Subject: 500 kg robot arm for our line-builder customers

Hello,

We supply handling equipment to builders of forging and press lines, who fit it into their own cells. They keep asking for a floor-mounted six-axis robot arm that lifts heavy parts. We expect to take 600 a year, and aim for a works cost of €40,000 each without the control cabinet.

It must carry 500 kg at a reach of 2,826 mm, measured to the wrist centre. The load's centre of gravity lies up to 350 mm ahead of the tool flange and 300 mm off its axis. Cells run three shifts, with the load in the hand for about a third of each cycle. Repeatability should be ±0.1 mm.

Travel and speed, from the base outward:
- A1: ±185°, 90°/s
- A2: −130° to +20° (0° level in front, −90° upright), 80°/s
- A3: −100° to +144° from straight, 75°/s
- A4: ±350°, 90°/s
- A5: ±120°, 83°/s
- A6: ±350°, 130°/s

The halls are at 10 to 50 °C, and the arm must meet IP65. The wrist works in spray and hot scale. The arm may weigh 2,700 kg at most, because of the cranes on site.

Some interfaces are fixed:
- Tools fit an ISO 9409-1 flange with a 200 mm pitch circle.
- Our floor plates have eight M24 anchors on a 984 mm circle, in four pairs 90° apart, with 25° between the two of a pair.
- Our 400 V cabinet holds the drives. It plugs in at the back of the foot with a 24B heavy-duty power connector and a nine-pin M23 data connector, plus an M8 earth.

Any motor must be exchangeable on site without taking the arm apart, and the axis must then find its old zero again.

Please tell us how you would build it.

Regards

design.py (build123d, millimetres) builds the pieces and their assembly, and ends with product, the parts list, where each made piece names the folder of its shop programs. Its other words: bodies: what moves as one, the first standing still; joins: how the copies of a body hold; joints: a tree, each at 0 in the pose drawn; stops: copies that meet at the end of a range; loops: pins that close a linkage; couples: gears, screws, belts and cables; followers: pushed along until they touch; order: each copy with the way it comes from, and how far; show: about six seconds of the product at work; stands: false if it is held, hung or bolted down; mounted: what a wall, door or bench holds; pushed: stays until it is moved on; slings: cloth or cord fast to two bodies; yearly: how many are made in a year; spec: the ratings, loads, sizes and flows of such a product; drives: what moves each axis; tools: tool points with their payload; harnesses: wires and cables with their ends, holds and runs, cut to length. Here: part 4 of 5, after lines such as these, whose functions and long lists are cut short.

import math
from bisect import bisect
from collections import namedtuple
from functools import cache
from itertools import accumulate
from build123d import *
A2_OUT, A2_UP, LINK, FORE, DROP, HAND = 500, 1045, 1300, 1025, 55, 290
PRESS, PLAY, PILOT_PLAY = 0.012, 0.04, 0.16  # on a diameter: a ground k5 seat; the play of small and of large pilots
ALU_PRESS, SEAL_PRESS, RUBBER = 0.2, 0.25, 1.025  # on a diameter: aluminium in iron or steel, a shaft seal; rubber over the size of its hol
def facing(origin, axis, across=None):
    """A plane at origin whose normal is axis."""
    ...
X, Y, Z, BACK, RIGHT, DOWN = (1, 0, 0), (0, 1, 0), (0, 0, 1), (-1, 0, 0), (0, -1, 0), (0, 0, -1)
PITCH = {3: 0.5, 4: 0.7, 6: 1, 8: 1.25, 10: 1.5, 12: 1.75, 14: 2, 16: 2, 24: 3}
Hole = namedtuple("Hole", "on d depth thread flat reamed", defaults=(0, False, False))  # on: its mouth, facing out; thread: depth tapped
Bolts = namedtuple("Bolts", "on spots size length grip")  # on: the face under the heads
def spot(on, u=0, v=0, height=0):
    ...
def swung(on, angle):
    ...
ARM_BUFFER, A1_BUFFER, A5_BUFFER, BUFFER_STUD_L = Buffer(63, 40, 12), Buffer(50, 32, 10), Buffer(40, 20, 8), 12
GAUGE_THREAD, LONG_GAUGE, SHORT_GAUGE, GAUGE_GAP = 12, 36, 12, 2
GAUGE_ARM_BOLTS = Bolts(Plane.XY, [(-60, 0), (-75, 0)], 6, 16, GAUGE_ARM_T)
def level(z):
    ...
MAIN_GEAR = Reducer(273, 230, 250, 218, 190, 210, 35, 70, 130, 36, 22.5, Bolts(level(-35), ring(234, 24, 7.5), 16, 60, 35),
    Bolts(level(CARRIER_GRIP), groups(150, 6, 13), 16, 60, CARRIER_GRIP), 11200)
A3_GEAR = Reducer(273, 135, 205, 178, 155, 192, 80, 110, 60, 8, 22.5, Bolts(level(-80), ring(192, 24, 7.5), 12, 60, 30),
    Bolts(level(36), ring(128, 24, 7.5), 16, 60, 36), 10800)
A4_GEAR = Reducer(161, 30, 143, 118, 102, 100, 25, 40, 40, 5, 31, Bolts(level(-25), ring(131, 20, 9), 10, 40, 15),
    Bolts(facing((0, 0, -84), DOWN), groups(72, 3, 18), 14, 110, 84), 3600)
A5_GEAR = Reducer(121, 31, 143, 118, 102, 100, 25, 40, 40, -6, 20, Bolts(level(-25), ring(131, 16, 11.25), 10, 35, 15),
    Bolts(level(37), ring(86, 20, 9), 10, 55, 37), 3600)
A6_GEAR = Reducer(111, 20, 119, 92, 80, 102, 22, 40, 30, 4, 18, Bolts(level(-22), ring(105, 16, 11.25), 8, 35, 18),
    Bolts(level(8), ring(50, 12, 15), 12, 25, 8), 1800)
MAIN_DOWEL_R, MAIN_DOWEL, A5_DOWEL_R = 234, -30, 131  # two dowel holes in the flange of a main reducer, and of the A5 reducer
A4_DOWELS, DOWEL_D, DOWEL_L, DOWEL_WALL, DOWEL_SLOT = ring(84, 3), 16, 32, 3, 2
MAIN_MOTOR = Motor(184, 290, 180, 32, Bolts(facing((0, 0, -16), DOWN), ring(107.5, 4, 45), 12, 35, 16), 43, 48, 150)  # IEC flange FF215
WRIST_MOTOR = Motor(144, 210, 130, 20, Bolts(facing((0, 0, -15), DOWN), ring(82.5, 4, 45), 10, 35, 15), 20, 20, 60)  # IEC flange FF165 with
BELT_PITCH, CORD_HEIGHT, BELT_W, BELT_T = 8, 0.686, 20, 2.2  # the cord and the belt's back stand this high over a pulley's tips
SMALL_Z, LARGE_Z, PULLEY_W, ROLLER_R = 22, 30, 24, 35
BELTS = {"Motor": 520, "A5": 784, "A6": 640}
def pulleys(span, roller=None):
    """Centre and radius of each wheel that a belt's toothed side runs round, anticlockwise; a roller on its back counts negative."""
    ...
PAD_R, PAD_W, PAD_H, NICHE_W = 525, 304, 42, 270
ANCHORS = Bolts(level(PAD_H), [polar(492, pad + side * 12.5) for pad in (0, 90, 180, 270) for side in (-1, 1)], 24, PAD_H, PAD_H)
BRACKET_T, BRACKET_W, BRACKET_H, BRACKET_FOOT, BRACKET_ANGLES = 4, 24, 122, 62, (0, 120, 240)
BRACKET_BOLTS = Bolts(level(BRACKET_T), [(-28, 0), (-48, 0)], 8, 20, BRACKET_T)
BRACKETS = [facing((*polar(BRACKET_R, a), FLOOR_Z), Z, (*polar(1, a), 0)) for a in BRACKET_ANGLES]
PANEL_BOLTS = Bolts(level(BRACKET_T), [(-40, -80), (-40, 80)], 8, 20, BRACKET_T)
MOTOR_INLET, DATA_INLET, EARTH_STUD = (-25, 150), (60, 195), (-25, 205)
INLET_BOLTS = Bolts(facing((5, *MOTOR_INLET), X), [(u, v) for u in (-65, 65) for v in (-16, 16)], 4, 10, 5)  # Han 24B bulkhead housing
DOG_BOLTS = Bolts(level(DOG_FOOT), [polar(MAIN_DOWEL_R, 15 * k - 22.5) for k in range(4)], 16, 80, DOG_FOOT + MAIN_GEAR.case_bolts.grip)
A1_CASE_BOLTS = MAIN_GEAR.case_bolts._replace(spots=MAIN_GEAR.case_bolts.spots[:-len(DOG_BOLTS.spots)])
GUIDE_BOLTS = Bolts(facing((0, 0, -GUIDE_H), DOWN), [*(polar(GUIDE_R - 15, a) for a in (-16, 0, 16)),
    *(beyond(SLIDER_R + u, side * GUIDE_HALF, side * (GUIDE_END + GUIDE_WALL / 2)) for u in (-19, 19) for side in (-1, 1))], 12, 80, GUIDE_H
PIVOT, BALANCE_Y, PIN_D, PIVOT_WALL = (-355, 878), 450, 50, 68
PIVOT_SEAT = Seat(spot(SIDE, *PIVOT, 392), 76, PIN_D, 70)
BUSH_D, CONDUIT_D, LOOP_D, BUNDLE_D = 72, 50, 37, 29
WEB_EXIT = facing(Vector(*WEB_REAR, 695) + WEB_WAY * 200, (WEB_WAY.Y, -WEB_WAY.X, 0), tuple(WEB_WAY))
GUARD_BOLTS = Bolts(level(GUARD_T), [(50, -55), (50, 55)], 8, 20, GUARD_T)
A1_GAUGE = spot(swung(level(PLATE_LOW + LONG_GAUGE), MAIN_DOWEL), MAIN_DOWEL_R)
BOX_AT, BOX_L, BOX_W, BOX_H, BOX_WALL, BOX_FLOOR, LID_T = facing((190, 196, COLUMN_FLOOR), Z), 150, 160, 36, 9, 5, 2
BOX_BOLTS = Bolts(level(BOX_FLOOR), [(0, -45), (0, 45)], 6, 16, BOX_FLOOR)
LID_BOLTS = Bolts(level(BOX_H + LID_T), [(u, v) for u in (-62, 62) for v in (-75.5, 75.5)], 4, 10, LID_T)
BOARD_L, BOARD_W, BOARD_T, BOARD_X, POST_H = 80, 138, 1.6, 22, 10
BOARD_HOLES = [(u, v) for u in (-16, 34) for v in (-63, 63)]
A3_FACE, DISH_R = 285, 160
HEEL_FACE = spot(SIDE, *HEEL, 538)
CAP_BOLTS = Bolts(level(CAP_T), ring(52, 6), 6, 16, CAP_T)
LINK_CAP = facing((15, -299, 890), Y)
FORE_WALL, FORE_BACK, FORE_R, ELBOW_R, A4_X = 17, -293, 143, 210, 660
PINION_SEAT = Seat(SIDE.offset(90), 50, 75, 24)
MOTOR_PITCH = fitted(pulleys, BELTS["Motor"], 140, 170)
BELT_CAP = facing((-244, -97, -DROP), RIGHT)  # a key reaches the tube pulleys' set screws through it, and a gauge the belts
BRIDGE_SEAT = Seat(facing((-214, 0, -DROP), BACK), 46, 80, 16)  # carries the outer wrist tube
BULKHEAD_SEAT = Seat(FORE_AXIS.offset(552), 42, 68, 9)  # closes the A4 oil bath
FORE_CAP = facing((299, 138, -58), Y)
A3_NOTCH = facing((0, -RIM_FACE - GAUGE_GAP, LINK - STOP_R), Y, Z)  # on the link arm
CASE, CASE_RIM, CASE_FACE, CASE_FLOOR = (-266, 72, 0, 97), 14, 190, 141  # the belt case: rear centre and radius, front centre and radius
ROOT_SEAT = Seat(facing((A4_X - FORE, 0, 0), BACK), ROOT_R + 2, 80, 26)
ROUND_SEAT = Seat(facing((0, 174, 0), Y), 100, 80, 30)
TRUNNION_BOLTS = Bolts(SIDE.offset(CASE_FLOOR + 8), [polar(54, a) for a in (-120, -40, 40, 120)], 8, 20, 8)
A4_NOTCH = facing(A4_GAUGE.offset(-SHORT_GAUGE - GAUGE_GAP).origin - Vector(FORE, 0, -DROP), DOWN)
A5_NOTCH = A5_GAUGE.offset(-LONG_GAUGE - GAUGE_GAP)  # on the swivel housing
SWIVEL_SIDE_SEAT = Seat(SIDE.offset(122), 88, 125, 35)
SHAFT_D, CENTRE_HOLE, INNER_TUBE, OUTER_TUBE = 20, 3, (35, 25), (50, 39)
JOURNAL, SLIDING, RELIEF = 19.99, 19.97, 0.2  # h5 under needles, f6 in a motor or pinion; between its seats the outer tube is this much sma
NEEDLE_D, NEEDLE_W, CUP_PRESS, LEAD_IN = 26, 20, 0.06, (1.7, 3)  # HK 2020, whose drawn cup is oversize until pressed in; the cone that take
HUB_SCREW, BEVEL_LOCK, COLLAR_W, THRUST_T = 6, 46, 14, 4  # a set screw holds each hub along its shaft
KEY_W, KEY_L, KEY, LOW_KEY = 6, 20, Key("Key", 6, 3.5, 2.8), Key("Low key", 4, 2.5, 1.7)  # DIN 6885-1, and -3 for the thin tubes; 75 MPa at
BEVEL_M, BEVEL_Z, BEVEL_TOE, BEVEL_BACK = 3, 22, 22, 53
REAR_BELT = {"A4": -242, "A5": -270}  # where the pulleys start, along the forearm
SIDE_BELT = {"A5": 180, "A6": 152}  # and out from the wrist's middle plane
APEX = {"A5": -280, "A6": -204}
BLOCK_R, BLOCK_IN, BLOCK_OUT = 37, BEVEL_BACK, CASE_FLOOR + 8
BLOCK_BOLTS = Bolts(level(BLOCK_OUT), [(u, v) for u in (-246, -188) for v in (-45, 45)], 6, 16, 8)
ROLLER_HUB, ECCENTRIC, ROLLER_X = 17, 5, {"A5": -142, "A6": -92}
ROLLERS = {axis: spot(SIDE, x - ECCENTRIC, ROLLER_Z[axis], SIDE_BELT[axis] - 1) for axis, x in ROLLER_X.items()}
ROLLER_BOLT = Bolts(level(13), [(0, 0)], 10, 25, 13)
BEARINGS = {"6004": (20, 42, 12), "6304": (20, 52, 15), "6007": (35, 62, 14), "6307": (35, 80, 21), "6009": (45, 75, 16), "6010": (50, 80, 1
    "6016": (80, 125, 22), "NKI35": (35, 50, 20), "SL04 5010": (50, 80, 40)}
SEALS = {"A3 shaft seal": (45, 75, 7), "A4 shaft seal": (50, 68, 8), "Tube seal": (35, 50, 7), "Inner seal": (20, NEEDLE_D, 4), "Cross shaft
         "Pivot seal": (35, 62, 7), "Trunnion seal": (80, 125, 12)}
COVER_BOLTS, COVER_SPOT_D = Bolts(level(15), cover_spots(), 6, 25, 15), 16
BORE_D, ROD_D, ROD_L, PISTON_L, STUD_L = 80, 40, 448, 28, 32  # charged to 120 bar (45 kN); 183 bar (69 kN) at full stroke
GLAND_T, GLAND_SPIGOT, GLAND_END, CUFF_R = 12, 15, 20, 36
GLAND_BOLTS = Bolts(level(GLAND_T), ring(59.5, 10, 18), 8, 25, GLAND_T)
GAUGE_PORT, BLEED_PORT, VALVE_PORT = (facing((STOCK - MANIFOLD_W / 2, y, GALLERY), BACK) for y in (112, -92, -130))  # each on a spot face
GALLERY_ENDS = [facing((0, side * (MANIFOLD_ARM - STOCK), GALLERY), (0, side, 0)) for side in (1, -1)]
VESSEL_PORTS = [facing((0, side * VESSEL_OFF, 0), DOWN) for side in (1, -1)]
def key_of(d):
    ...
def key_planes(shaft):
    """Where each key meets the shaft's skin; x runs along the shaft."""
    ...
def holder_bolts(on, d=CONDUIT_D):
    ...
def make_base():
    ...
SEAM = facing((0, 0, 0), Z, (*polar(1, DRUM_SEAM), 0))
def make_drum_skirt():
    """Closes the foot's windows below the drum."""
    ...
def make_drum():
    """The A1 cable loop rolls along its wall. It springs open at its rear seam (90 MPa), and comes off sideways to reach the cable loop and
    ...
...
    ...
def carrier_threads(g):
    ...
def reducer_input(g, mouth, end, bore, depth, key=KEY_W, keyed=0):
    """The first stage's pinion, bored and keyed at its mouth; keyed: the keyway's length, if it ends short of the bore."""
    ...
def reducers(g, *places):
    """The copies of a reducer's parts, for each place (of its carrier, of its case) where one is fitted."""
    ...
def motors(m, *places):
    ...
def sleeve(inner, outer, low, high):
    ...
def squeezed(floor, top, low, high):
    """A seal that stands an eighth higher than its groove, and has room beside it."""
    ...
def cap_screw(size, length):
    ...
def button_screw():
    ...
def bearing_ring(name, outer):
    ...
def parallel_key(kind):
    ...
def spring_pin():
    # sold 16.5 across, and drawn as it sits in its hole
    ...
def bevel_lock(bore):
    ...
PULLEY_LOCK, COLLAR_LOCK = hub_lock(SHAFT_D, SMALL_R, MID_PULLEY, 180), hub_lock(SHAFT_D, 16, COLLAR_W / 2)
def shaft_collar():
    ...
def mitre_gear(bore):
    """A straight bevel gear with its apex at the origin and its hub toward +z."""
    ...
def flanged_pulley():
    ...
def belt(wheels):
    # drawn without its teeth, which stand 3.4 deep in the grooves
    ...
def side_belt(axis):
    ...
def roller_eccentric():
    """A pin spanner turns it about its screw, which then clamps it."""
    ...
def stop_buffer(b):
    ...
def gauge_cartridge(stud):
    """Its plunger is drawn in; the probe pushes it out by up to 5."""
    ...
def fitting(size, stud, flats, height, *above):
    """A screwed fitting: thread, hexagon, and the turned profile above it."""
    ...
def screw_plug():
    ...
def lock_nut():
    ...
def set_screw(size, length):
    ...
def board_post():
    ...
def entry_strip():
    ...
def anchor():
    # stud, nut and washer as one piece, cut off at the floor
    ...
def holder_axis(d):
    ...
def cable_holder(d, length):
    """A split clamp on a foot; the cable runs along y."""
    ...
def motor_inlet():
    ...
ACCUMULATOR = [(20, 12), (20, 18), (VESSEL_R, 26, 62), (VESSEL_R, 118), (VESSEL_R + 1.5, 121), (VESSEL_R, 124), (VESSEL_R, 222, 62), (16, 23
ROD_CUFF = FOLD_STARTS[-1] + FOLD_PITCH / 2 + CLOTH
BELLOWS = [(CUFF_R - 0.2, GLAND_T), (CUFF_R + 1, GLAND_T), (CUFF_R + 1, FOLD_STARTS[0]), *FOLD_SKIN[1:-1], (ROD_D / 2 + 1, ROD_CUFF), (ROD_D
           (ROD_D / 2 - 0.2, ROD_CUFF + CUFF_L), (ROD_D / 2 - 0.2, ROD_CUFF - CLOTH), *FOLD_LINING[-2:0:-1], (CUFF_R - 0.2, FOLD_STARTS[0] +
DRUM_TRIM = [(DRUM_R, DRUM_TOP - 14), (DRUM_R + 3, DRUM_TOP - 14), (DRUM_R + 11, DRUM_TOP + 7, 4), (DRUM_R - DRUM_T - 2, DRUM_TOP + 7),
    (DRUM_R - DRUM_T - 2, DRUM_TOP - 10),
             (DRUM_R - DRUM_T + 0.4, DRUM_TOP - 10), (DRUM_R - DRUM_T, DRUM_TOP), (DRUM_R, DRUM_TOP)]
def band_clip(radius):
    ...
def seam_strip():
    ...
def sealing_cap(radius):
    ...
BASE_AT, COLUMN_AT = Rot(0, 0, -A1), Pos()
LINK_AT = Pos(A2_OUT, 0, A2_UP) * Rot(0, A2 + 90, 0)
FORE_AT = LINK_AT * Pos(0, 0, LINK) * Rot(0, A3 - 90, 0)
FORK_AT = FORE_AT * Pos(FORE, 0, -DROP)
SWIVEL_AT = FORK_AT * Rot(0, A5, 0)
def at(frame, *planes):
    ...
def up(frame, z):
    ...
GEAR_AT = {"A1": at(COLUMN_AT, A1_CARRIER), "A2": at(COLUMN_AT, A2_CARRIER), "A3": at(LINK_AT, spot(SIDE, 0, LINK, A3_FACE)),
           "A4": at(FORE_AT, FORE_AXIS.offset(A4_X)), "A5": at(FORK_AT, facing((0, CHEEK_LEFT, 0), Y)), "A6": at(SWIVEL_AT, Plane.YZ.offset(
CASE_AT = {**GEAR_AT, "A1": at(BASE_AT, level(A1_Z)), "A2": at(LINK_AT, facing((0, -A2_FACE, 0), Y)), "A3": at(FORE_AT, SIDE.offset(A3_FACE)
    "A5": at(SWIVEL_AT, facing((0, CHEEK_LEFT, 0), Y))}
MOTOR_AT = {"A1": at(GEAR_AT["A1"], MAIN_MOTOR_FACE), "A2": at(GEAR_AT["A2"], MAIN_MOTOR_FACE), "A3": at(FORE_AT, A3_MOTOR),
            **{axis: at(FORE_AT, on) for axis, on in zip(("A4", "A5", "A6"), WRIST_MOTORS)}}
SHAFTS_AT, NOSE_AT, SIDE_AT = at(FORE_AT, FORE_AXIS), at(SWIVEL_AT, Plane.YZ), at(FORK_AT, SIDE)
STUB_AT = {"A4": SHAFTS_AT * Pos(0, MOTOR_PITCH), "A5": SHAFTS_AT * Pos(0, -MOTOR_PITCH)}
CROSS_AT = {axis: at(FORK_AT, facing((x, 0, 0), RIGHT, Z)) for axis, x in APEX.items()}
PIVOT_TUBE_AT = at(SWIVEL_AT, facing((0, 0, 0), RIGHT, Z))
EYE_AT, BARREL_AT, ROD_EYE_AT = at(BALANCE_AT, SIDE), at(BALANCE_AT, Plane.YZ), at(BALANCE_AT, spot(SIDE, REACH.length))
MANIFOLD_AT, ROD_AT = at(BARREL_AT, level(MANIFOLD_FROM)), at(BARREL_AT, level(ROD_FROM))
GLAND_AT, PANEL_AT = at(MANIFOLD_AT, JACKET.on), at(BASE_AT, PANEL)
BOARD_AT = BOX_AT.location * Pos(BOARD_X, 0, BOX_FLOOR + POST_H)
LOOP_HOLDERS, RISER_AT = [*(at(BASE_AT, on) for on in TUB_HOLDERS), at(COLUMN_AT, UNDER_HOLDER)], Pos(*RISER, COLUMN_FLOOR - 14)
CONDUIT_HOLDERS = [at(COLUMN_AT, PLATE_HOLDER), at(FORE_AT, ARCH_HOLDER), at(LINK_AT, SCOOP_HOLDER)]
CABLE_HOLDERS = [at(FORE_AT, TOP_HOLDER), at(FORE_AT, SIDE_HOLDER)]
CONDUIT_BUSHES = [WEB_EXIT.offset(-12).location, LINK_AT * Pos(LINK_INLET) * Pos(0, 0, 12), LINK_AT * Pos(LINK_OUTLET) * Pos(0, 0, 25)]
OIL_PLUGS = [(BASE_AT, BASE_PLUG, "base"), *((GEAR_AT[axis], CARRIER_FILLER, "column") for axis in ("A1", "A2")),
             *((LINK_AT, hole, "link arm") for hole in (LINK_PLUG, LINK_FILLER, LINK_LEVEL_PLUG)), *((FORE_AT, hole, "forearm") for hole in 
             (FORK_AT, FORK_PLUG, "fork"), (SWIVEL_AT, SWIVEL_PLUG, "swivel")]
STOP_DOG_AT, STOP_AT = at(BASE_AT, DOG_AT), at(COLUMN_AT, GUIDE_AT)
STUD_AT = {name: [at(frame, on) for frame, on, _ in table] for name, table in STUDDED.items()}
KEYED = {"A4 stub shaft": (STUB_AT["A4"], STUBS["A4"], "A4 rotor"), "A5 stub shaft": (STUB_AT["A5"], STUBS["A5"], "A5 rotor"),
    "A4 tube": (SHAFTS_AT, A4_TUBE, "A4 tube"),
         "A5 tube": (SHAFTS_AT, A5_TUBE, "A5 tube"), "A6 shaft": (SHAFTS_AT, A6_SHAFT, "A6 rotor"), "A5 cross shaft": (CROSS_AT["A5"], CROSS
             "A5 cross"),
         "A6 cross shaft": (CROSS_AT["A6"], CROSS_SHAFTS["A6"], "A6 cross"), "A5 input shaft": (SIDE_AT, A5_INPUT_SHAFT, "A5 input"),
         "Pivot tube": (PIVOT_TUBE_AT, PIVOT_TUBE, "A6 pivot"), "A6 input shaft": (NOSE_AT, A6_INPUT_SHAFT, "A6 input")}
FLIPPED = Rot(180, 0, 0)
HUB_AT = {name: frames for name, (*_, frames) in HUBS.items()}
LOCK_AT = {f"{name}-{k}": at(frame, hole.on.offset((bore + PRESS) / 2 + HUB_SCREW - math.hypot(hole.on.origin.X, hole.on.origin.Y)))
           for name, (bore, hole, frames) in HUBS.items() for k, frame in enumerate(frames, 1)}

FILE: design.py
KEYS = {kind: [(name, at(frame, on)) for name, (frame, shaft, _) in KEYED.items() if key_of(shaft.d) is kind for on in key_planes(shaft)] for kind in (KEY, LOW_KEY)}
THRUST_AT = [up(SHAFTS_AT, A5_NOSE + PLAY), up(SHAFTS_AT, A6_TAIL - PLAY - THRUST_T), up(SIDE_AT, -PLAY - THRUST_T), up(SIDE_AT, PIVOT_END + PLAY)]
# what is pressed into a seat: the frame of each copy, and what holds it
PRESSED = {"A3 shaft seal": [(at(FORE_AT, PINION_SEAT.on.offset(-7.5)), "Forearm-1")],
           "A4 shaft seal": [(at(FORE_AT, BULKHEAD_SEAT.on.offset(-BULKHEAD_SEAT.depth)), "Forearm-1")],
           "Tube seal": [(up(SHAFTS_AT, A4_X - 46), "A4 reducer pinion-1")],
           "Inner seal": [(up(SHAFTS_AT, A5_NOSE - WET_SEAT), "A5 tube-1"), (up(PIVOT_TUBE_AT, WET_SEAT) * FLIPPED, "Pivot tube-1")],
           "Cross shaft seal": [(up(frame, BLOCK_OUT) * FLIPPED, "Gear block-1") for frame in CROSS_AT.values()],
           "Pivot seal": [(up(SIDE_AT, BLOCK_OUT) * FLIPPED, "Trunnion-1")],
           "Trunnion seal": [(at(SWIVEL_AT, SWIVEL_SIDE_SEAT.on) * FLIPPED, "Swivel housing-1")],
           "Needle bearing": [(up(SHAFTS_AT, REAR_NEEDLE), "A5 tube-1"), (up(SHAFTS_AT, A5_NOSE - 0.5) * FLIPPED, "A5 tube-1"), (up(SHAFTS_AT, A6_TAIL + 0.5), "Wrist fork-1"),
                              *((up(PIVOT_TUBE_AT, z), "Pivot tube-1") for z in (0.5, PIVOT_NEEDLE))],
           "A4 dowel": [(at(FORK_AT, spot(ROOT_SEAT.on, *s, -DOWEL_L / 2)), "Wrist fork-1") for s in A4_DOWELS],
           "Notch pin": [(at(BASE_AT, A1_GAUGE.offset(-LONG_GAUGE - GAUGE_GAP)), "Stop dog-1"),
                         (at(CASE_AT["A2"], spot(swung(level(-GAUGE_GAP), MAIN_DOWEL), -MAIN_DOWEL_R)), "Main reducer case-2"),
                         (at(LINK_AT, A3_NOTCH), "Link arm-1"), (at(FORK_AT, A4_NOTCH), "Wrist fork-1"), (at(SWIVEL_AT, A5_NOTCH), "A5 reducer case-1")]}
# bearing: for each one its frame, height there, shaft and housing
FITTED = {"6004": [*((CROSS_AT[axis], BLOCK_IN, f"{axis} cross shaft-1", "Gear block-1") for axis in APEX),
                   *((NOSE_AT, z, "A6 input shaft-1", "A6 support-1") for z in (BLOCK_IN, 148))],
          "6304": [(CROSS_AT[axis], CROSS_BEARING, f"{axis} cross shaft-1", "Gear block-1") for axis in APEX],
          "6007": [*((PIVOT_TUBE_AT, z, "Pivot tube-1", "Trunnion-1") for z in (BLOCK_IN, PIVOT_BEARING)), (SHAFTS_AT, A5_TAIL, "A5 tube-1", "Bearing disc-1")],
          "NKI35": [(SHAFTS_AT, A4_X - 37, "A5 tube-1", "A4 reducer pinion-1")],
          "6307": [(SHAFTS_AT, A4_X + A4_GEAR.spigot_h, "A5 tube-1", "Wrist fork-1")],
          "6009": [(at(FORE_AT, PINION_SEAT.on), -PINION_SEAT.depth, "A3 reducer pinion-1", "Forearm-1")],
          "6010": [(at(FORE_AT, BRIDGE_SEAT.on), -BRIDGE_SEAT.depth, "A4 tube-1", "Forearm-1")],
          "6016": [(at(SWIVEL_AT, SWIVEL_SIDE_SEAT.on), -SWIVEL_SIDE_SEAT.depth, "Trunnion-1", "Swivel housing-1")],
          "SL04 5010": [(EYE_AT, -20, "Pivot pin-1", "Cylinder eye-1"), (ROD_EYE_AT, -20, "Heel pin-1", "Rod eye-1")]}
ORANGE, BLACK, BLACKENED = "#f26b1d paint", "black paint", "blackened steel"
# screw: its pattern, the frames in which it stands, its body and finish
SCREWS = {
    "A1 case screw": (A1_CASE_BOLTS, [CASE_AT["A1"]], "base", BLACKENED),
    "Stop dog screw": (DOG_BOLTS, [STOP_DOG_AT], "base", BLACKENED),
    "Stop guide screw": (GUIDE_BOLTS, [STOP_AT], "column", BLACKENED),
    "A1 carrier screw": (MAIN_GEAR.carrier_bolts, [GEAR_AT["A1"]], "column", BLACKENED),
    "A2 case screw": (MAIN_GEAR.case_bolts, [CASE_AT["A2"]], "link arm", ORANGE),
    "A2 carrier screw": (MAIN_GEAR.carrier_bolts, [GEAR_AT["A2"]], "column", BLACKENED),
    "A3 case screw": (A3_GEAR.case_bolts, [CASE_AT["A3"]], "forearm", ORANGE),
    "A3 carrier screw": (A3_GEAR.carrier_bolts, [GEAR_AT["A3"]], "link arm", ORANGE),
    "A4 case screw": (A4_GEAR.case_bolts, [CASE_AT["A4"]], "forearm", BLACKENED),
    "A4 carrier screw": (A4_GEAR.carrier_bolts, [GEAR_AT["A4"]], "fork", BLACKENED),
    "A5 case screw": (A5_GEAR.case_bolts, [CASE_AT["A5"]], "swivel", ORANGE),
    "A5 carrier screw": (A5_GEAR.carrier_bolts, [GEAR_AT["A5"]], "fork", ORANGE),
    "A6 case screw": (A6_GEAR.case_bolts, [CASE_AT["A6"]], "swivel", BLACKENED),
    "A6 carrier screw": (A6_GEAR.carrier_bolts, [GEAR_AT["A6"]], "flange", BLACKENED),
    "A1 motor screw": (MAIN_MOTOR.bolts, [MOTOR_AT["A1"]], "column", "zinc steel"),
    "A2 motor screw": (MAIN_MOTOR.bolts, [MOTOR_AT["A2"]], "column", "zinc steel"),
    "A3 motor screw": (MAIN_MOTOR.bolts, [MOTOR_AT["A3"]], "forearm", "zinc steel"),
    "Wrist motor screw": (WRIST_MOTOR.bolts, [MOTOR_AT[axis] for axis in ("A4", "A5", "A6")], "forearm", "zinc steel"),

    "Cover screw": (COVER_BOLTS, [at(SIDE_AT, level(CASE_FACE))], "fork", BLACKENED),
    "Trunnion screw": (TRUNNION_BOLTS, [FORK_AT], "fork", BLACKENED),
    "Gear block screw": (BLOCK_BOLTS, [SIDE_AT], "fork", BLACKENED),
    "Roller screw": (ROLLER_BOLT, [at(FORK_AT, on) for on in ROLLERS.values()], "fork", BLACKENED),
    "A4 gauge screw": (GAUGE_ARM_BOLTS, STUD_AT["Short cartridge"][:1], "forearm", BLACKENED),
    "A6 gauge screw": (GAUGE_ARM_BOLTS, STUD_AT["Short cartridge"][1:], "swivel", ORANGE),
    "Gland screw": (GLAND_BOLTS, [GLAND_AT], "cylinder", BLACKENED),
    "Heel cap screw": (CAP_BOLTS, [at(LINK_AT, HEEL_FACE)], "link arm", BLACKENED),
    "Heel pin screw": (HEEL_BOLT, [at(LINK_AT, HEEL_FACE)], "link arm", BLACKENED),
    "Pivot pin screw": (PIVOT_BOLT, [PIVOT_SEAT.on.location], "column", "zinc steel"),
    "Bracket screw": (BRACKET_BOLTS, [at(BASE_AT, on) for on in BRACKETS], "base", "zinc steel"),
    "Panel screw": (PANEL_BOLTS, [PANEL_AT], "base", "zinc steel"),
    "Inlet screw": (INLET_BOLTS, [PANEL_AT], "base", "zinc steel"),
    "Guard screw": (GUARD_BOLTS, [WEB_EXIT.location], "column", "zinc steel"),
    "Loop holder screw": (holder_bolts(Plane.XY, LOOP_D), LOOP_HOLDERS[:2], "base", "zinc steel"),
    "Under holder screw": (holder_bolts(Plane.XY, LOOP_D), LOOP_HOLDERS[2:], "column", "zinc steel"),
    "Plate holder screw": (holder_bolts(Plane.XY), CONDUIT_HOLDERS[:1], "column", BLACKENED),
    "Arch holder screw": (holder_bolts(Plane.XY), CONDUIT_HOLDERS[1:2], "forearm", "zinc steel"),
    "Scoop holder screw": (holder_bolts(Plane.XY), CONDUIT_HOLDERS[2:], "link arm", "zinc steel"),
    "Cable holder screw": (holder_bolts(Plane.XY, BUNDLE_D), CABLE_HOLDERS, "forearm", "zinc steel"),
    "Box screw": (BOX_BOLTS, [BOX_AT.location], "column", "zinc steel"),
    "Lid screw": (LID_BOLTS, [BOX_AT.location], "column", "zinc steel"),
    "Board screw": (Bolts(level(BOARD_T), BOARD_HOLES, 3, 6, BOARD_T), [BOARD_AT], "column", "zinc steel"),
}


def screws(name):
    bolts, frames, *_ = SCREWS[name]
    return [at(frame, spot(bolts.on, *s)) * cap_screw(bolts.size, bolts.length) for frame in frames for s in bolts.spots]


def rings(name, outer):
    return [up(frame, z) * bearing_ring(name, outer) for frame, z, *_ in FITTED[name]]


def pressed(name, shape):
    return [frame * shape for frame, _ in PRESSED[name]]


def seals(name):
    bore, outside, width = SEALS[name]
    return pressed(name, sleeve(bore / 2, (outside + SEAL_PRESS) / 2, 0, width))


if __name__ == "__main__":
    main, a3, a4, a5, a6 = (reducers(g, *((GEAR_AT[a], CASE_AT[a]) for a in axes)) for g, *axes in ((MAIN_GEAR, "A1", "A2"), (A3_GEAR, "A3"), (A4_GEAR, "A4"),
        (A5_GEAR, "A5"), (A6_GEAR, "A6")))
    large, small = motors(MAIN_MOTOR, *(MOTOR_AT[a] for a in ("A1", "A2", "A3"))), motors(WRIST_MOTOR, *(MOTOR_AT[a] for a in ("A4", "A5", "A6")))
    pinion = reducer_input(MAIN_GEAR, MAIN_GEAR.spigot_h - 8, 3 - MAIN_GEAR.length, MAIN_MOTOR.shaft + PLAY, 54, 10)
    a3_pinion = reducer_input(A3_GEAR, 8, A3_FACE + A3_MOTOR.origin.Y - A3_GEAR.length / 2, MAIN_MOTOR.shaft + PLAY, 50.5, 10)
    bevel_20, bevel_35, small_pulley, pulley_35 = mitre_gear(SHAFT_D), mitre_gear(INNER_TUBE[0]), flanged_pulley(), make_pulley_35()
    bracket, stud, button, plug, spacer, rear_belt, pillar = make_drum_bracket(), anchor(), button_screw(), screw_plug(), make_heel_spacer(), belt(pulleys(MOTOR_PITCH)), board_post()
    gauge_arm, roller_stud, vessel = make_gauge_arm(), roller_eccentric(), fitting(24, 16, 41, 12, *ACCUMULATOR)
    conduit_holder, bundle_holder, cartridge = cable_holder(CONDUIT_D, 64), cable_holder(BUNDLE_D, 30), gauge_cartridge(LONG_GAUGE)
    loop_holder, hub_screw, collar, short_cartridge = cable_holder(LOOP_D, 64), set_screw(HUB_SCREW, HUB_SCREW), shaft_collar(), gauge_cartridge(SHORT_GAUGE)
    assembly = Compound(children=[
        BASE_AT * make_base(),  # Base-1
        BASE_AT * make_drum(),  # Drum-1
        BASE_AT * make_drum_skirt(),  # Drum skirt-1
        at(BASE_AT, SEAM) * seam_strip(),  # Seam strip-1
        BASE_AT * round_piece(DRUM_TRIM),  # Drum trim-1
        *[at(BASE_AT, on) * bracket for on in BRACKETS],  # Drum bracket
        *[at(BASE_AT, on) * button for on in DRUM_SCREWS],  # Drum screw
        *[at(BASE_AT, spot(ANCHORS.on, *s)) * stud for s in ANCHORS.spots],  # Anchor bolt
        PANEL_AT * make_connector_panel(),  # Connector panel-1
        at(PANEL_AT, INLET_BOLTS.on) * motor_inlet(),  # Motor inlet-1
        at(PANEL_AT, facing((0, *DATA_INLET), X)) * fitting(16, 14, 27, 6, (11.5, 6), (11.5, 24)),  # Data inlet-1
        at(PANEL_AT, facing((-BRACKET_T, *DATA_INLET), BACK)) * lock_nut(),  # Inlet nut-1
        at(PANEL_AT, facing((0, *EARTH_STUD), X)) * fitting(8, 18, 13, 6, (4, 6), (4, 24)),  # Earth stud-1
        COLUMN_AT * make_column(),  # Column-1
        STOP_DOG_AT * make_stop_dog(),  # Stop dog-1
        STOP_AT * make_stop_guide(),  # Stop guide-1
        STOP_AT * make_stop_slider(),  # Stop slider-1
        WEB_EXIT.location * make_cable_guard(),  # Cable guard-1
        BOX_AT.location * make_converter_box(),  # Converter box-1
        BOX_AT.location * make_converter_lid(),  # Converter lid-1
        BOX_AT.location * entry_strip(),  # Entry strip-1
        BOARD_AT * make_converter_board(),  # Converter board-1
        *[BOARD_AT * Pos(u, v, -POST_H) * pillar for u, v in BOARD_HOLES],  # Board post
        LINK_AT * make_link_arm(),  # Link arm-1
        at(LINK_AT, LINK_CAP) * sealing_cap(24),  # Link arm cap-1
        FORE_AT * make_forearm(),  # Forearm-1
        at(FORE_AT, FORE_CAP) * sealing_cap(45),  # Forearm cap-1
        at(FORE_AT, BELT_CAP) * sealing_cap(24),  # Belt cap-1
        FORK_AT * make_wrist_fork(),  # Wrist fork-1
        up(SIDE_AT, CASE_FACE) * make_oval_cover(),  # Oval cover-1
        at(FORK_AT, ROUND_SEAT.on) * make_round_cover(),  # Round cover-1
        SWIVEL_AT * make_swivel_housing(),  # Swivel housing-1
        GEAR_AT["A6"] * make_tool_flange(),  # Tool flange-1
        *large["stator"],  # Main motor stator
        *large["rotor"],  # Main motor rotor
        *large["brake"],  # Main motor brake
        *large["resolver"],  # Main motor resolver
        *small["stator"],  # Wrist motor stator
        *small["rotor"],  # Wrist motor rotor
        *small["brake"],  # Wrist motor brake
        *small["resolver"],  # Wrist motor resolver
        *main["case"],  # Main reducer case
        *main["carrier"],  # Main reducer carrier
        *main["disc"],  # Main reducer disc
        *main["crank"],  # Main reducer crank
        *main["bearing"],  # Main reducer bearing
        *main["seal"],  # Main reducer seal
        *a3["case"],  # A3 reducer case
        *a3["carrier"],  # A3 reducer carrier
        *a3["disc"],  # A3 reducer disc
        *a3["crank"],  # A3 reducer crank
        *a3["bearing"],  # A3 reducer bearing
        *a3["seal"],  # A3 reducer seal
        *a4["case"],  # A4 reducer case
        *a4["carrier"],  # A4 reducer carrier
        *a4["disc"],  # A4 reducer disc
        *a4["crank"],  # A4 reducer crank
        *a4["bearing"],  # A4 reducer bearing
        *a4["seal"],  # A4 reducer seal
        *a5["case"],  # A5 reducer case
        *a5["carrier"],  # A5 reducer carrier
        *a5["disc"],  # A5 reducer disc
        *a5["crank"],  # A5 reducer crank
        *a5["bearing"],  # A5 reducer bearing
        *a5["seal"],  # A5 reducer seal
        *a6["case"],  # A6 reducer case
        *a6["carrier"],  # A6 reducer carrier
        *a6["disc"],  # A6 reducer disc
        *a6["crank"],  # A6 reducer crank
        *a6["bearing"],  # A6 reducer bearing
        *a6["seal"],  # A6 reducer seal
        *[GEAR_AT[axis] * pinion for axis in ("A1", "A2")],  # Main reducer pinion
        MOTOR_AT["A3"] * a3_pinion,  # A3 reducer pinion-1
        GEAR_AT["A4"] * reducer_input(A4_GEAR, -98, -16, A4_TUBE.d, 82, keyed=32),  # A4 reducer pinion-1
        GEAR_AT["A5"] * reducer_input(A5_GEAR, -98, -16, SHAFT_D, 40),  # A5 reducer pinion-1
        GEAR_AT["A6"] * reducer_input(A6_GEAR, -100, -16, SHAFT_D, 40),  # A6 reducer pinion-1
        *seals("A3 shaft seal"),  # A3 shaft seal
        *seals("A4 shaft seal"),  # A4 shaft seal
        *seals("Tube seal"),  # Tube seal
        *seals("Inner seal"),  # Inner seal
        *seals("Cross shaft seal"),  # Cross shaft seal
        *seals("Pivot seal"),  # Pivot seal
        *seals("Trunnion seal"),  # Trunnion seal
        STUB_AT["A4"] * make_a4_stub_shaft(),  # A4 stub shaft-1
        STUB_AT["A5"] * make_a5_stub_shaft(),  # A5 stub shaft-1
        SHAFTS_AT * make_a4_tube(),  # A4 tube-1
        SHAFTS_AT * make_a5_tube(),  # A5 tube-1
        SHAFTS_AT * make_a6_shaft(),  # A6 shaft-1
        SHAFTS_AT * make_bearing_disc(),  # Bearing disc-1
        *pressed("Needle bearing", sleeve((JOURNAL + PLAY) / 2, (NEEDLE_D + CUP_PRESS) / 2, 0, NEEDLE_W)),  # Needle bearing
        *pressed("A4 dowel", spring_pin()),  # A4 dowel
        SIDE_AT * make_gear_block(),  # Gear block-1
        CROSS_AT["A5"] * make_a5_cross_shaft(),  # A5 cross shaft-1
        CROSS_AT["A6"] * make_a6_cross_shaft(),  # A6 cross shaft-1
        SIDE_AT * make_trunnion(),  # Trunnion-1
        PIVOT_TUBE_AT * make_pivot_tube(),  # Pivot tube-1
        SIDE_AT * make_a5_input_shaft(),  # A5 input shaft-1
        NOSE_AT * make_a6_support(),  # A6 support-1
        NOSE_AT * make_a6_input_shaft(),  # A6 input shaft-1
        *[frame * bevel_20 for frame in HUB_AT["Bevel gear 20"]],  # Bevel gear 20
        *[frame * bevel_35 for frame in HUB_AT["Bevel gear 35"]],  # Bevel gear 35
        *[frame * small_pulley for frame in HUB_AT["Flanged pulley"]],  # Flanged pulley
        HUB_AT["Pulley 50"][0] * make_pulley_50(),  # Pulley 50-1
        *[frame * pulley_35 for frame in HUB_AT["Pulley 35"]],  # Pulley 35
        HUB_AT["Pulley 20"][0] * make_pulley_20(),  # Pulley 20-1
        *[frame * collar for frame in HUB_AT["Shaft collar"]],  # Shaft collar
        *[frame * hub_screw for frame in LOCK_AT.values()],  # Hub set screw
        *[frame * sleeve(SHAFT_D / 2 + PLAY, 17.4, 0, THRUST_T - PLAY) for frame in THRUST_AT],  # Thrust bearing
        up(SHAFTS_AT, FORE + APEX["A5"] - BEVEL_BACK) * sleeve(INNER_TUBE[0] / 2 + PLAY, 22.5, -6, 0),  # Support ring-1
        *[up(SHAFTS_AT, REAR_BELT[axis]) * Rot(0, 0, turn) * rear_belt for axis, turn in (("A4", -90), ("A5", 90))],  # Motor belt
        up(SIDE_AT, SIDE_BELT["A5"]) * side_belt("A5"),  # A5 belt-1
        up(SIDE_AT, SIDE_BELT["A6"]) * side_belt("A6"),  # A6 belt-1
        *[at(FORK_AT, on) * roller_stud for on in ROLLERS.values()],  # Roller stud
        *[at(FORK_AT, spot(on, ECCENTRIC)) * sleeve(ROLLER_HUB + 0.03, ROLLER_R, 2, 24) for on in ROLLERS.values()],  # Guide roller
        *[frame * parallel_key(KEY) for _, frame in KEYS[KEY]],  # Key
        *[frame * parallel_key(LOW_KEY) for _, frame in KEYS[LOW_KEY]],  # Low key
        *rings("6004", False),  # Bearing 6004 inner
        *rings("6004", True),  # Bearing 6004 outer
        *rings("6304", False),  # Bearing 6304 inner
        *rings("6304", True),  # Bearing 6304 outer
        *rings("6007", False),  # Bearing 6007 inner
        *rings("6007", True),  # Bearing 6007 outer
        *rings("NKI35", False),  # Bearing NKI35 inner
        *rings("NKI35", True),  # Bearing NKI35 outer
        *rings("6307", False),  # Bearing 6307 inner
        *rings("6307", True),  # Bearing 6307 outer
        *rings("6009", False),  # Bearing 6009 inner
        *rings("6009", True),  # Bearing 6009 outer
        *rings("6010", False),  # Bearing 6010 inner
        *rings("6010", True),  # Bearing 6010 outer
        *rings("6016", False),  # Bearing 6016 inner
        *rings("6016", True),  # Bearing 6016 outer
        *rings("SL04 5010", False),  # Bearing SL04 5010 inner
        *rings("SL04 5010", True),  # Bearing SL04 5010 outer
        EYE_AT * make_cylinder_eye(),  # Cylinder eye-1
        EYE_AT * make_eye_cover(),  # Eye cover-1
        at(EYE_AT, BREATHER) * fitting(8, 7, 13, 6, (5.5, 6), (4, 16)),  # Breather-1
        BARREL_AT * make_barrel(),  # Barrel-1
        MANIFOLD_AT * make_manifold(),  # Manifold-1
        GLAND_AT * make_gland(),  # Gland-1
        up(GLAND_AT, (O_RING_ROOM.low + O_RING_ROOM.high) / 2) * Torus(O_RING_ROOM.floor + 1.5, 1.5),  # Gland O-ring-1
        up(GLAND_AT, O_RING_ROOM.high) * sleeve(O_RING_ROOM.floor, O_RING_ROOM.top, 0, BACKUP_T),  # Back-up ring-1
        GLAND_AT * squeezed(*GLAND_GROOVES[1]),  # Rod seal-1
        GLAND_AT * squeezed(*GLAND_GROOVES[2]),  # Rod wiper-1
        GLAND_AT * round_piece(BELLOWS),  # Rod bellows-1
        up(GLAND_AT, GLAND_T + 1) * band_clip(CUFF_R + 1),  # Gland clip-1
        up(GLAND_AT, ROD_CUFF) * band_clip(ROD_D / 2 + 1),  # Rod clip-1
        ROD_AT * make_piston(),  # Piston-1
        ROD_AT * squeezed(*PISTON_GROOVES[0]),  # Piston seal-1
        *[up(ROD_AT, g.low) * sleeve(g.floor, g.top - PLAY / 2, 0.1, GUIDE_RING_W - 0.1) for g in GUIDE_GROOVES],  # Guide ring
        ROD_AT * make_piston_rod(),  # Piston rod-1
        up(ROD_AT, ROD_L + 30) * sleeve(0, 12, -60, 0),  # Rod stud-1
        ROD_EYE_AT * make_rod_eye(),  # Rod eye-1
        at(ROD_EYE_AT, ROD_EYE_LOCK.on) * set_screw(8, 12),  # Rod set screw-1
        *[at(MANIFOLD_AT, on) * vessel for on in VESSEL_PORTS],  # Accumulator
        at(MANIFOLD_AT, GAUGE_PORT) * fitting(12, 12, 17, 22, (31.5, 22), (31.5, 46), (33, 46), (33, 52), (29, 52), (29, 50)),  # Pressure gauge-1
        at(MANIFOLD_AT, VALVE_PORT) * fitting(12, 12, 22, 12, (8, 12), (8, 22), (11, 22), (11, 40)),  # Fill valve-1
        at(MANIFOLD_AT, BLEED_PORT) * fitting(10, 12, 17, 10, (6, 10), (6, 24)),  # Bleed valve-1
        *[at(MANIFOLD_AT, on) * plug for on in GALLERY_ENDS],  # Gallery plug
        PIVOT_SEAT.on.location * make_pivot_pin(),  # Pivot pin-1
        PIVOT_SEAT.on.location * make_pivot_spacer(),  # Pivot spacer-1
        up(PIVOT_SEAT.on.location, -PIVOT_WALL) * sleeve(6.5, 32, -WASHER_T, 0),  # End washer-1
        at(LINK_AT, HEEL_FACE) * make_heel_pin(),  # Heel pin-1
        at(LINK_AT, HEEL_FACE) * make_heel_cap(),  # Heel cap-1
        *[frame * spacer for frame in (ROD_EYE_AT, ROD_EYE_AT * FLIPPED)],  # Heel spacer
        *[frame * stop_buffer(ARM_BUFFER) for frame in STUD_AT["Buffer"]],  # Buffer
        *[frame * stop_buffer(A1_BUFFER) for frame in STUD_AT["A1 buffer"]],  # A1 buffer
        *[frame * stop_buffer(A5_BUFFER) for frame in STUD_AT["A5 buffer"]],  # A5 buffer
        *[at(frame, hole.on) * plug for frame, hole, _ in OIL_PLUGS],  # Oil plug
        *[frame * cartridge for frame in STUD_AT["Gauge cartridge"]],  # Gauge cartridge
        *[frame * short_cartridge for frame in STUD_AT["Short cartridge"]],  # Short cartridge
        *[frame * gauge_arm for frame in STUD_AT["Short cartridge"]],  # Gauge arm
        *pressed("Notch pin", make_notch_pin()),  # Notch pin
        *[frame * loop_holder for frame in LOOP_HOLDERS],  # Loop holder
        RISER_AT * sleeve(LOOP_D / 2, RUBBER * BUSH_D / 2, -12, 12),  # Riser bush-1
        *[frame * conduit_holder for frame in CONDUIT_HOLDERS],  # Conduit holder
        *[at(CONDUIT_HOLDERS[0], facing((0, -y, holder_axis(CONDUIT_D)), RIGHT)) * band_clip(CONDUIT_D / 2 + 3) for y in (14, 25)],  # Conduit clip
        *[frame * bundle_holder for frame in CABLE_HOLDERS],  # Cable holder
        *[frame * sleeve(CONDUIT_D / 2, RUBBER * BUSH_D / 2, -12, 12) for frame in CONDUIT_BUSHES],  # Conduit bush
        *screws("A1 case screw"),  # A1 case screw
        *screws("A1 carrier screw"),  # A1 carrier screw
        *screws("A2 case screw"),  # A2 case screw
        *screws("A2 carrier screw"),  # A2 carrier screw
        *screws("A3 case screw"),  # A3 case screw
        *screws("A3 carrier screw"),  # A3 carrier screw
        *screws("A4 case screw"),  # A4 case screw
        *screws("A4 carrier screw"),  # A4 carrier screw
        *screws("A5 case screw"),  # A5 case screw
        *screws("A5 carrier screw"),  # A5 carrier screw
        *screws("A6 case screw"),  # A6 case screw
        *screws("A6 carrier screw"),  # A6 carrier screw
        *screws("A1 motor screw"),  # A1 motor screw
        *screws("A2 motor screw"),  # A2 motor screw
        *screws("A3 motor screw"),  # A3 motor screw
        *screws("Wrist motor screw"),  # Wrist motor screw
        *screws("Cover screw"),  # Cover screw
        *screws("Trunnion screw"),  # Trunnion screw
        *screws("Gear block screw"),  # Gear block screw
        *screws("Roller screw"),  # Roller screw
        *screws("Stop dog screw"),  # Stop dog screw
        *screws("Stop guide screw"),  # Stop guide screw
        *screws("A4 gauge screw"),  # A4 gauge screw
        *screws("A6 gauge screw"),  # A6 gauge screw
        *screws("Scoop holder screw"),  # Scoop holder screw
        *screws("Gland screw"),  # Gland screw
        *screws("Heel cap screw"),  # Heel cap screw
        *screws("Heel pin screw"),  # Heel pin screw
        *screws("Pivot pin screw"),  # Pivot pin screw
        *screws("Bracket screw"),  # Bracket screw
        *screws("Panel screw"),  # Panel screw
        *screws("Inlet screw"),  # Inlet screw
        *screws("Guard screw"),  # Guard screw
        *screws("Loop holder screw"),  # Loop holder screw
        *screws("Under holder screw"),  # Under holder screw
        *screws("Plate holder screw"),  # Plate holder screw
        *screws("Arch holder screw"),  # Arch holder screw
        *screws("Cable holder screw"),  # Cable holder screw
        *screws("Box screw"),  # Box screw
        *screws("Lid screw"),  # Lid screw
        *screws("Board screw"),  # Board screw
    ])


# ---------------------------------------------------------------- pieces
def bought(name, sold_as, finish, grams, material="steel", **more):
    return {name: {"bought": sold_as, "finish": finish, "material": material, "grams": round(grams), **more}}


def male(size, length, start=0):
    return [{"male": True, "d": size, "pitch": PITCH[size], "from": [0, 0, start], "to": [0, 0, start - length]}]


def female(holes):
    return [{"male": False, "d": h.d, "pitch": PITCH[h.d], "from": list(h.on.origin), "to": list(h.on.origin - h.on.z_dir * (h.thread or h.depth))}
        for h in holes]


def reducer_pieces(name, g, finish):
    sold_as, pieces = f"two-stage cycloidal reducer {g.ratio}:1, {g.rated} Nm, with main bearings and seal", {}
    for part, share in (("case", 0.29), ("carrier", 0.467), ("disc", 0.07), ("crank", 0.016), ("bearing", 0.02), ("seal", 0.002), ("pinion", 0.013)):
        more = {"threads": female(carrier_threads(g))} if part == "carrier" and carrier_threads(g) else {}
        look = {"case": finish, "carrier": finish, "seal": "black rubber"}.get(part, "steel")
        pieces |= bought(f"{name} reducer {part}", sold_as, look, 1000 * g.kg * share, "rubber FKM" if part == "seal" else "steel", **more)
    return pieces


def motor_pieces(name, m, kilowatts):
    sold_as, pieces = f"AC servo motor 400 V {kilowatts} kW {m.stall} Nm with 24 V brake and resolver", {}
    for part, share in (("stator", 0.6), ("rotor", 0.22), ("brake", 0.14), ("resolver", 0.04)):
        pieces |= bought(f"{name} motor {part}", sold_as, "steel" if part == "rotor" else BLACK, 1000 * m.kg * share)
    return pieces


IRON, CAST_ALU, CAST_STEEL, SHEET_ALU = "ductile iron", "aluminium A356", "cast steel", "aluminium 5052-H32"
# A356 is used as T6, and 42CrMo4 as quenched and tempered bar
ALU, MILD, STRUCTURAL, C45, ALLOY = "aluminium 6061-T6", "mild steel S235", "structural steel S355", "steel C45", "alloy steel 42CrMo4"
MADE = [(IRON, ORANGE, ["Base", "Column", "Link arm", "Wrist fork", "Swivel housing"]), (CAST_ALU, ORANGE, ["Forearm", "Oval cover"]),
    (C45, ORANGE, ["Round cover"]),
        (ALU, "aluminium", ["Gear block", "A6 support", "Bearing disc"]), (ALU, BLACK, ["Converter box", "Eye cover"]),
        (SHEET_ALU, BLACK, ["Converter lid", "Drum", "Drum skirt"]), ("FR4", "green plastic", ["Converter board"]),
        (MILD, BLACK, ["Cable guard", "Heel cap"]), (MILD, "zinc steel", ["Drum bracket", "Connector panel"]),
        (STRUCTURAL, BLACK, ["Cylinder eye", "Barrel"]), (CAST_STEEL, BLACK, ["Manifold"]),
        (C45, BLACK, ["Rod eye"]), (IRON, BLACK, ["Gland"]), (C45, "chrome", ["Piston rod"]),
        (C45, "steel", ["Trunnion", "Pulley 20", "Pulley 35", "Pulley 50", "A4 tube", "A6 shaft", "A5 input shaft", "Notch pin"]),
        (C45, BLACKENED, ["Pivot spacer", "Heel spacer", "Stop dog", "Stop slider"]), (IRON, BLACKENED, ["Stop guide"]), (MILD, ORANGE, ["Gauge arm"]),
        (ALLOY, BLACKENED, ["Tool flange"]),
        (ALLOY, "steel", ["A5 tube", "A4 stub shaft", "A5 stub shaft", "A5 cross shaft", "A6 cross shaft", "A6 input shaft",
            "Pivot tube", "Piston", "Pivot pin", "Heel pin"])]
PIECES = {
    **{name: {"folder": name.lower().replace(" ", "_"), "material": material, "finish": finish} for material, finish, names in MADE for name in names},
    **reducer_pieces("Main", MAIN_GEAR, ORANGE), **reducer_pieces("A3", A3_GEAR, ORANGE), **reducer_pieces("A4", A4_GEAR, ORANGE),
    **reducer_pieces("A5", A5_GEAR, ORANGE), **reducer_pieces("A6", A6_GEAR, BLACK), **motor_pieces("Main", MAIN_MOTOR, 8),
    **motor_pieces("Wrist", WRIST_MOTOR, 4),
    **{name: {"bought": f"ISO4762 M{bolts.size}x{bolts.length}", "finish": finish} for name, (bolts, _, _, finish) in SCREWS.items()},
    **{f"Bearing {name} {part}": {"bought": f"{'needle' if name == 'NKI35' else 'sealed'} rolling bearing {name}, {d} x {outside} x {w}", "finish": "steel", "material": "bearing steel 100Cr6",
        "grams": round((outside ** 2 - d ** 2) * w * share)}
       for name, (d, outside, w) in BEARINGS.items() for part, share in (("inner", 0.0015), ("outer", 0.003))},
    "Drum screw": {"bought": "ISO7380 M8x10"}, "Rod stud": {"bought": "ROD M24x60"}, "Gland O-ring": {"bought": "ORING 97x3"},
    "Inlet nut": {"bought": "ISO4035 M16"}, "Rod set screw": {"bought": "ISO4026 M8x12"}, "Hub set screw": {"bought": f"ISO4026 M{HUB_SCREW}x{HUB_SCREW}"},
    **bought("A4 dowel", f"slotted spring pin ISO 8752 {DOWEL_D} x {DOWEL_L}", BLACKENED, 29, "spring steel"),
    **bought("Key", f"parallel key DIN 6885-1 A 6 x 6 x {KEY_L}", "steel", 5), **bought("Low key", f"parallel key DIN 6885-3 A 6 x 4 x {KEY_L}", "steel", 4),
    **bought("Bevel gear 20", "hardened mitre gear m3, 22 teeth, bore 20 with keyway", "steel", 260, threads=female([bevel_lock(SHAFT_D)])),
    **bought("Bevel gear 35", "hardened mitre gear m3, 22 teeth, bore 35 with keyway", "steel", 240, threads=female([bevel_lock(INNER_TUBE[0])])),
    **bought("Flanged pulley", "flanged timing pulley HTD 22-8M-20, bore 20 with keyway", "steel", 330, threads=female([PULLEY_LOCK])),
    **bought("Shaft collar", "shaft collar DIN 705 A 20", "steel", 52, threads=female([COLLAR_LOCK])),
    **bought("Thrust bearing", "needle thrust cage AXK 2035 with two washers", "steel", 20),  # cage and washers as one ring that turns with the shaft
    **bought("Support ring", "spacer ring 35 x 45 x 6", "steel", 30),
    **bought("End washer", "shaft end washer 13 x 64 x 8", "zinc steel", 190),
    **{name: piece for kind, length in BELTS.items()
       for name, piece in bought(f"{kind} belt", f"carbon-cord timing belt HTD {length}-8M-{BELT_W}", "black rubber", length / 10, "polyurethane").items()},
    **bought("Roller stud", "belt tension roller 70 x 22 with ball bearing, on an eccentric for M10", "steel", 150),
    **bought("Guide roller", "belt tension roller 70 x 22 with ball bearing, on an eccentric for M10", "steel", 330),
    **bought("Needle bearing", "sealed drawn-cup needle bearing HK 2020 2RS, 20 x 26 x 20", "steel", 23, "bearing steel 100Cr6"),
    **{name: piece for seal, (d, outside, w) in SEALS.items()
       for name, piece in bought(seal, f"radial shaft seal {d} x {outside} x {w}", "black rubber", (outside ** 2 - d ** 2) * w / 700, "rubber FKM").items()},
    **bought("Rod wiper", "rod wiper 40 x 48 x 4", "black rubber", 3, "rubber NBR"),
    **bought("Guide ring", "PTFE-bronze guide strip 5.6 x 1.5, scarf-cut for an 80 bore", "black plastic", 5, "PTFE", flexible=True),
    **bought("Back-up ring", "PTFE back-up ring 97 x 102 x 1.4, scarf-cut", "white plastic", 2, "PTFE", flexible=True),
    **bought("Rod seal", "hydraulic rod seal 40 x 50 x 5, fabric-backed, 250 bar", "black rubber", 4, "rubber NBR"),

    **bought("Piston seal", "hydraulic piston seal 80 x 70 x 5, fabric-backed, 250 bar", "black rubber", 7, "rubber NBR"),
    **bought("Rod bellows", "disc bellows of rubber-coated cloth 48 / 96, 26 to 420 long, cuffs 40 and 72", "black rubber", 90, "rubber NBR"),
    **{name: piece for clip, d in (("Gland clip", 74), ("Rod clip", 42), ("Conduit clip", 56))
       for name, piece in bought(clip, f"stepless band clip {d} x 5", "steel", d / 12, "stainless steel 304").items()},
    **bought("Accumulator", "hydraulic diaphragm accumulator 2.8 l, 250 bar, nitrogen, with captive seal", BLACK, 9000, threads=male(24, 16)),
    **bought("Pressure gauge", "pressure gauge 63, 0 to 400 bar, with captive seal", "white paint", 210, "stainless steel 304", threads=male(12, 12)),
    **bought("Fill valve", "fill coupling M12 with rupture disc, captive seal and cap", "zinc steel", 110, threads=male(12, 12)),
    **bought("Bleed valve", "bleed valve M10 with captive seal and cap, 400 bar", "zinc steel", 38, threads=male(10, 12)),
    **bought("Breather", "breather plug M8 with filter membrane and seal, IP67", "brass", 14, "brass", threads=male(8, 7)),
    **bought("Gallery plug", "screw plug M16 with captive seal, 400 bar", "zinc steel", 28, threads=male(16, 12)),
    **bought("Oil plug", "magnetic oil plug M16 with captive seal", "zinc steel", 28, threads=male(16, 12)),
    **bought("Gauge cartridge", "mastering gauge cartridge M12 x 36 with sprung plunger and cap", "zinc steel", 55, threads=male(GAUGE_THREAD, LONG_GAUGE)),
    **bought("Short cartridge", "mastering gauge cartridge M12 x 12 with sprung plunger and cap", "zinc steel", 38, threads=male(GAUGE_THREAD, SHORT_GAUGE)),
    **{name: piece for stop, b in (("Buffer", ARM_BUFFER), ("A1 buffer", A1_BUFFER), ("A5 buffer", A5_BUFFER)) for name, piece in bought(stop,
       f"polyurethane stop buffer {b.d} x {b.h} with stud M{b.stud}", "white plastic", b.d ** 2 * b.h / 750, "polyurethane", threads=male(b.stud, BUFFER_STUD_L)).items()},
    **bought("Anchor bolt", "anchor bolt M24 with nut and washer, above the floor", "zinc steel", 320, threads=male(24, PAD_H)),
    **bought("Drum trim", "edge trim with a steel clip core, for 4 mm sheet", "black rubber", 600, "rubber EPDM"),
    **bought("Seam strip", "H joining profile for 4 mm sheet", BLACK, 45, ALU),
    **bought("Link arm cap", "sealing cap for a 48 hole", "black rubber", 15, "rubber NBR"),
    **bought("Belt cap", "sealing cap for a 48 hole", "black rubber", 15, "rubber NBR"),
    **bought("Forearm cap", "sealing cap for a 90 hole", "black rubber", 45, "rubber NBR"),
    **bought("Conduit holder", "split conduit holder 50", "black plastic", 110, "PA6"),
    **bought("Loop holder", "split cable holder 37", "black plastic", 80, "PA6"),
    **bought("Riser bush", "split clamping bush 37 x 72", "black rubber", 85, "rubber NBR"),
    **bought("Cable holder", "split cable holder 29", "black plastic", 55, "PA6"),
    **bought("Conduit bush", "split clamping bush 50 x 72", "black rubber", 60, "rubber NBR"),
    **bought("Entry strip", "split cable entry strip, seven ways", "black rubber", 30, "rubber NBR"),
    **bought("Motor inlet", "heavy-duty bulkhead connector 24B, six motor modules 690 V 40 A", "aluminium", 520, "aluminium A380"),
    **bought("Data inlet", "M23 panel socket, 9 pins", "nickel", 70, "brass", threads=male(16, 14)),
    **bought("Earth stud", "earthing stud M8", "brass", 25, "brass", threads=male(8, 18)),
    **bought("Board post", "hexagon spacer M3 x 10, male and female", "brass", 2, "brass", threads=male(3, 4.5) + female([Hole(level(POST_H), 3, 7)])),
}
PIECES["Piston"]["threads"] = male(24, STUD_L - PISTON_GROOVES[1].high, STUD_L)
PIECES["Piston rod"]["threads"] = female(ROD_THREADS)


# ---------------------------------------------------------------- bodies and joins
def one(*names):
    return [f"{name}-1" for name in names]


def some(name, *numbers):
    return [f"{name}-{k}" for k in numbers]


def every(name, count=0):
    return some(name, *range(1, 1 + (count or len(SCREWS[name][0].spots) * len(SCREWS[name][1]))))


UNITS = {"A1": ("Main", 1, "Main", 1), "A2": ("Main", 2, "Main", 2), "A3": ("A3", 1, "Main", 3), "A4": ("A4", 1, "Wrist", 1), "A5": ("A5", 1, "Wrist", 2),
    "A6": ("A6", 1, "Wrist", 3)}


def gear(axis, *parts):
    """Copies of an axis's reducer; all of them if no parts are named."""
    (name, k, *_), counts = UNITS[axis], {"case": 1, "seal": 1, "bearing": 2, "carrier": 1, "disc": 2, "crank": 3, "pinion": 1}
    return [f"{name} reducer {part}-{(k - 1) * counts[part] + n + 1}" for part in parts or counts for n in range(counts[part])]


def motor(axis, *parts):
    *_, name, k = UNITS[axis]
    return [f"{name} motor {part}-{k}" for part in parts or ("stator", "brake", "resolver", "rotor")]


def bearing(name, *numbers):
    return [f"Bearing {name} {part}-{k}" for k in numbers for part in ("inner", "outer")]


def keys(shaft):
    """The copies of a shaft's keys, and their frames."""
    return [(f"{kind.name}-{k}", frame) for kind, table in KEYS.items() for k, (name, frame) in enumerate(table, 1) if name == shaft]


HOUSING, OUTPUT, STATOR = ("case", "seal", "bearing"), ("carrier", "disc", "crank"), ("stator", "brake", "resolver")
BODIES = {
    "base": [*one("Base", "Drum", "Drum skirt", "Seam strip", "Drum trim", "Connector panel", "Motor inlet", "Data inlet", "Inlet nut", "Earth stud", "Stop dog"),
        *some("Loop holder", 1, 2),
             *every("Anchor bolt", 8), *every("Drum bracket", 3), *every("Drum screw", 3), *gear("A1", *HOUSING)],
    "column": [*one("Column", "Cable guard", "Converter box", "Converter lid", "Converter board", "Entry strip", "Pivot pin", "Pivot spacer", "End washer"),
        "Loop holder-3", "Stop guide-1", *every("Board post", 4), *every("Conduit clip", 2),
               *one("Conduit holder", "Conduit bush", "Riser bush"), *gear("A1", *OUTPUT), *gear("A2", *OUTPUT), *motor("A1", *STATOR), *motor("A2", *STATOR)],
    "link arm": [*one("Link arm", "Link arm cap", "Heel pin", "Heel cap"), *every("Heel spacer", 2), *some("Conduit bush", 2, 3), *gear("A2", *HOUSING),
        *gear("A3", *OUTPUT), "Conduit holder-3"],
    "forearm": [*one("Forearm", "Forearm cap", "Belt cap", "Bearing disc", "Gauge arm"), *every("Motor belt", 2), "Conduit holder-2",
        *every("Cable holder", 2),
                *gear("A3", *HOUSING), *gear("A4", *HOUSING), *(copy for axis in ("A3", "A4", "A5", "A6") for copy in motor(axis, *STATOR))],
    "fork": [*one("Wrist fork", "Oval cover", "Round cover", "Gear block", "Trunnion", "A5 belt", "A6 belt"), *every("Roller stud", 2), *gear("A4", *OUTPUT),
        *gear("A5", *OUTPUT)],
    "swivel": [*one("Swivel housing", "A6 support"), "Gauge arm-2", *gear("A5", *HOUSING), *gear("A6", *HOUSING)],
    "flange": ["Tool flange-1", *gear("A6", *OUTPUT)],
    "cylinder": [*one("Cylinder eye", "Eye cover", "Barrel", "Manifold", "Gland", "Gland O-ring", "Rod seal", "Rod bellows", "Pressure gauge", "Fill valve"),
        *one("Back-up ring", "Rod wiper", "Gland clip", "Bleed valve", "Breather"), *every("Accumulator", 2), *every("Gallery plug", 2)],
    "rod": [*one("Piston rod", "Piston", "Piston seal", "Rod stud", "Rod eye", "Rod set screw", "Rod clip"), *every("Guide ring", 2)],
    "stop slider": ["Stop slider-1"],
    **{f"{axis} rotor": motor(axis, "rotor") + gear(axis, "pinion") for axis in ("A1", "A2", "A3")},
    # each of the following is a shaft with its hubs
    "A4 rotor": ["A4 stub shaft-1", "Flanged pulley-1", *motor("A4", "rotor")],
    "A4 tube": ["A4 tube-1", "Pulley 50-1", *gear("A4", "pinion")],
    "A5 rotor": ["A5 stub shaft-1", "Flanged pulley-2", *motor("A5", "rotor")],
    "A5 tube": ["A5 tube-1", "Pulley 35-1", "Bevel gear 35-1"],
    "A5 cross": ["A5 cross shaft-1", "Bevel gear 20-2", "Flanged pulley-3"],
    "A5 input": ["A5 input shaft-1", "Pulley 20-1"],
    "A6 rotor": ["A6 shaft-1", "Bevel gear 20-1", *motor("A6", "rotor")],
    "A6 cross": ["A6 cross shaft-1", "Bevel gear 20-3", "Flanged pulley-4"],
    "A6 pivot": ["Pivot tube-1", "Pulley 35-2", "Bevel gear 35-2"],
    "A6 input": ["A6 input shaft-1", "Bevel gear 20-4", *gear("A6", "pinion")],
    "A5 roller": ["Guide roller-1"], "A6 roller": ["Guide roller-2"],
}
SLID_ON, FLOATING = one("Bearing 6010 inner", "Pulley 50"), "Bearing 6007 outer-3"
# Every motor has a keyed sliding fit. Those of A3 and A6 come off alone; the others keep their pinion or stub shaft by retaining compound.
JOINS = [*([hub, copies[0], "glue" if hub in SLID_ON else "press"] for body, copies in BODIES.items() if body[:2] in ("A4", "A5", "A6")
           for hub in copies[1:] if "motor" not in hub),
         *([f"{axis} stub shaft-1", *motor(axis, "rotor"), "glue"] for axis in STUBS), *([*gear(axis, "pinion"), *motor(axis, "rotor"), "glue"]
             for axis in ("A1", "A2")),
         *([*pair, "press"] for pair in (one("Link arm cap", "Link arm"), one("Forearm cap", "Forearm"), one("Belt cap", "Forearm"),
                                         one("A6 support", "Swivel housing"), one("Trunnion", "Wrist fork"), one("Pivot pin", "Column"), one("Heel pin", "Link arm"),
                                         one("Eye cover", "Cylinder eye"), one("Rod bellows", "Gland"), one("Rod bellows", "Piston rod"),
                                         one("Riser bush", "Column"), *zip(every("Conduit bush", 3), one("Column", "Link arm", "Link arm")))),
         *([clip, "Rod bellows-1", "clamp"] for clip in one("Gland clip", "Rod clip")), *([clip, "Conduit holder-1", "clamp"] for clip in every("Conduit clip", 2)),
         *([pin, *gear("A4", "carrier"), "press"] for pin in every("A4 dowel", len(A4_DOWELS))),
         [*gear("A5", "pinion"), "A5 input shaft-1", "glue"], ["Drum trim-1", "Drum-1", "clamp"], ["Barrel-1", "Cylinder eye-1", "weld"], ["Manifold-1", "Barrel-1", "weld"]]
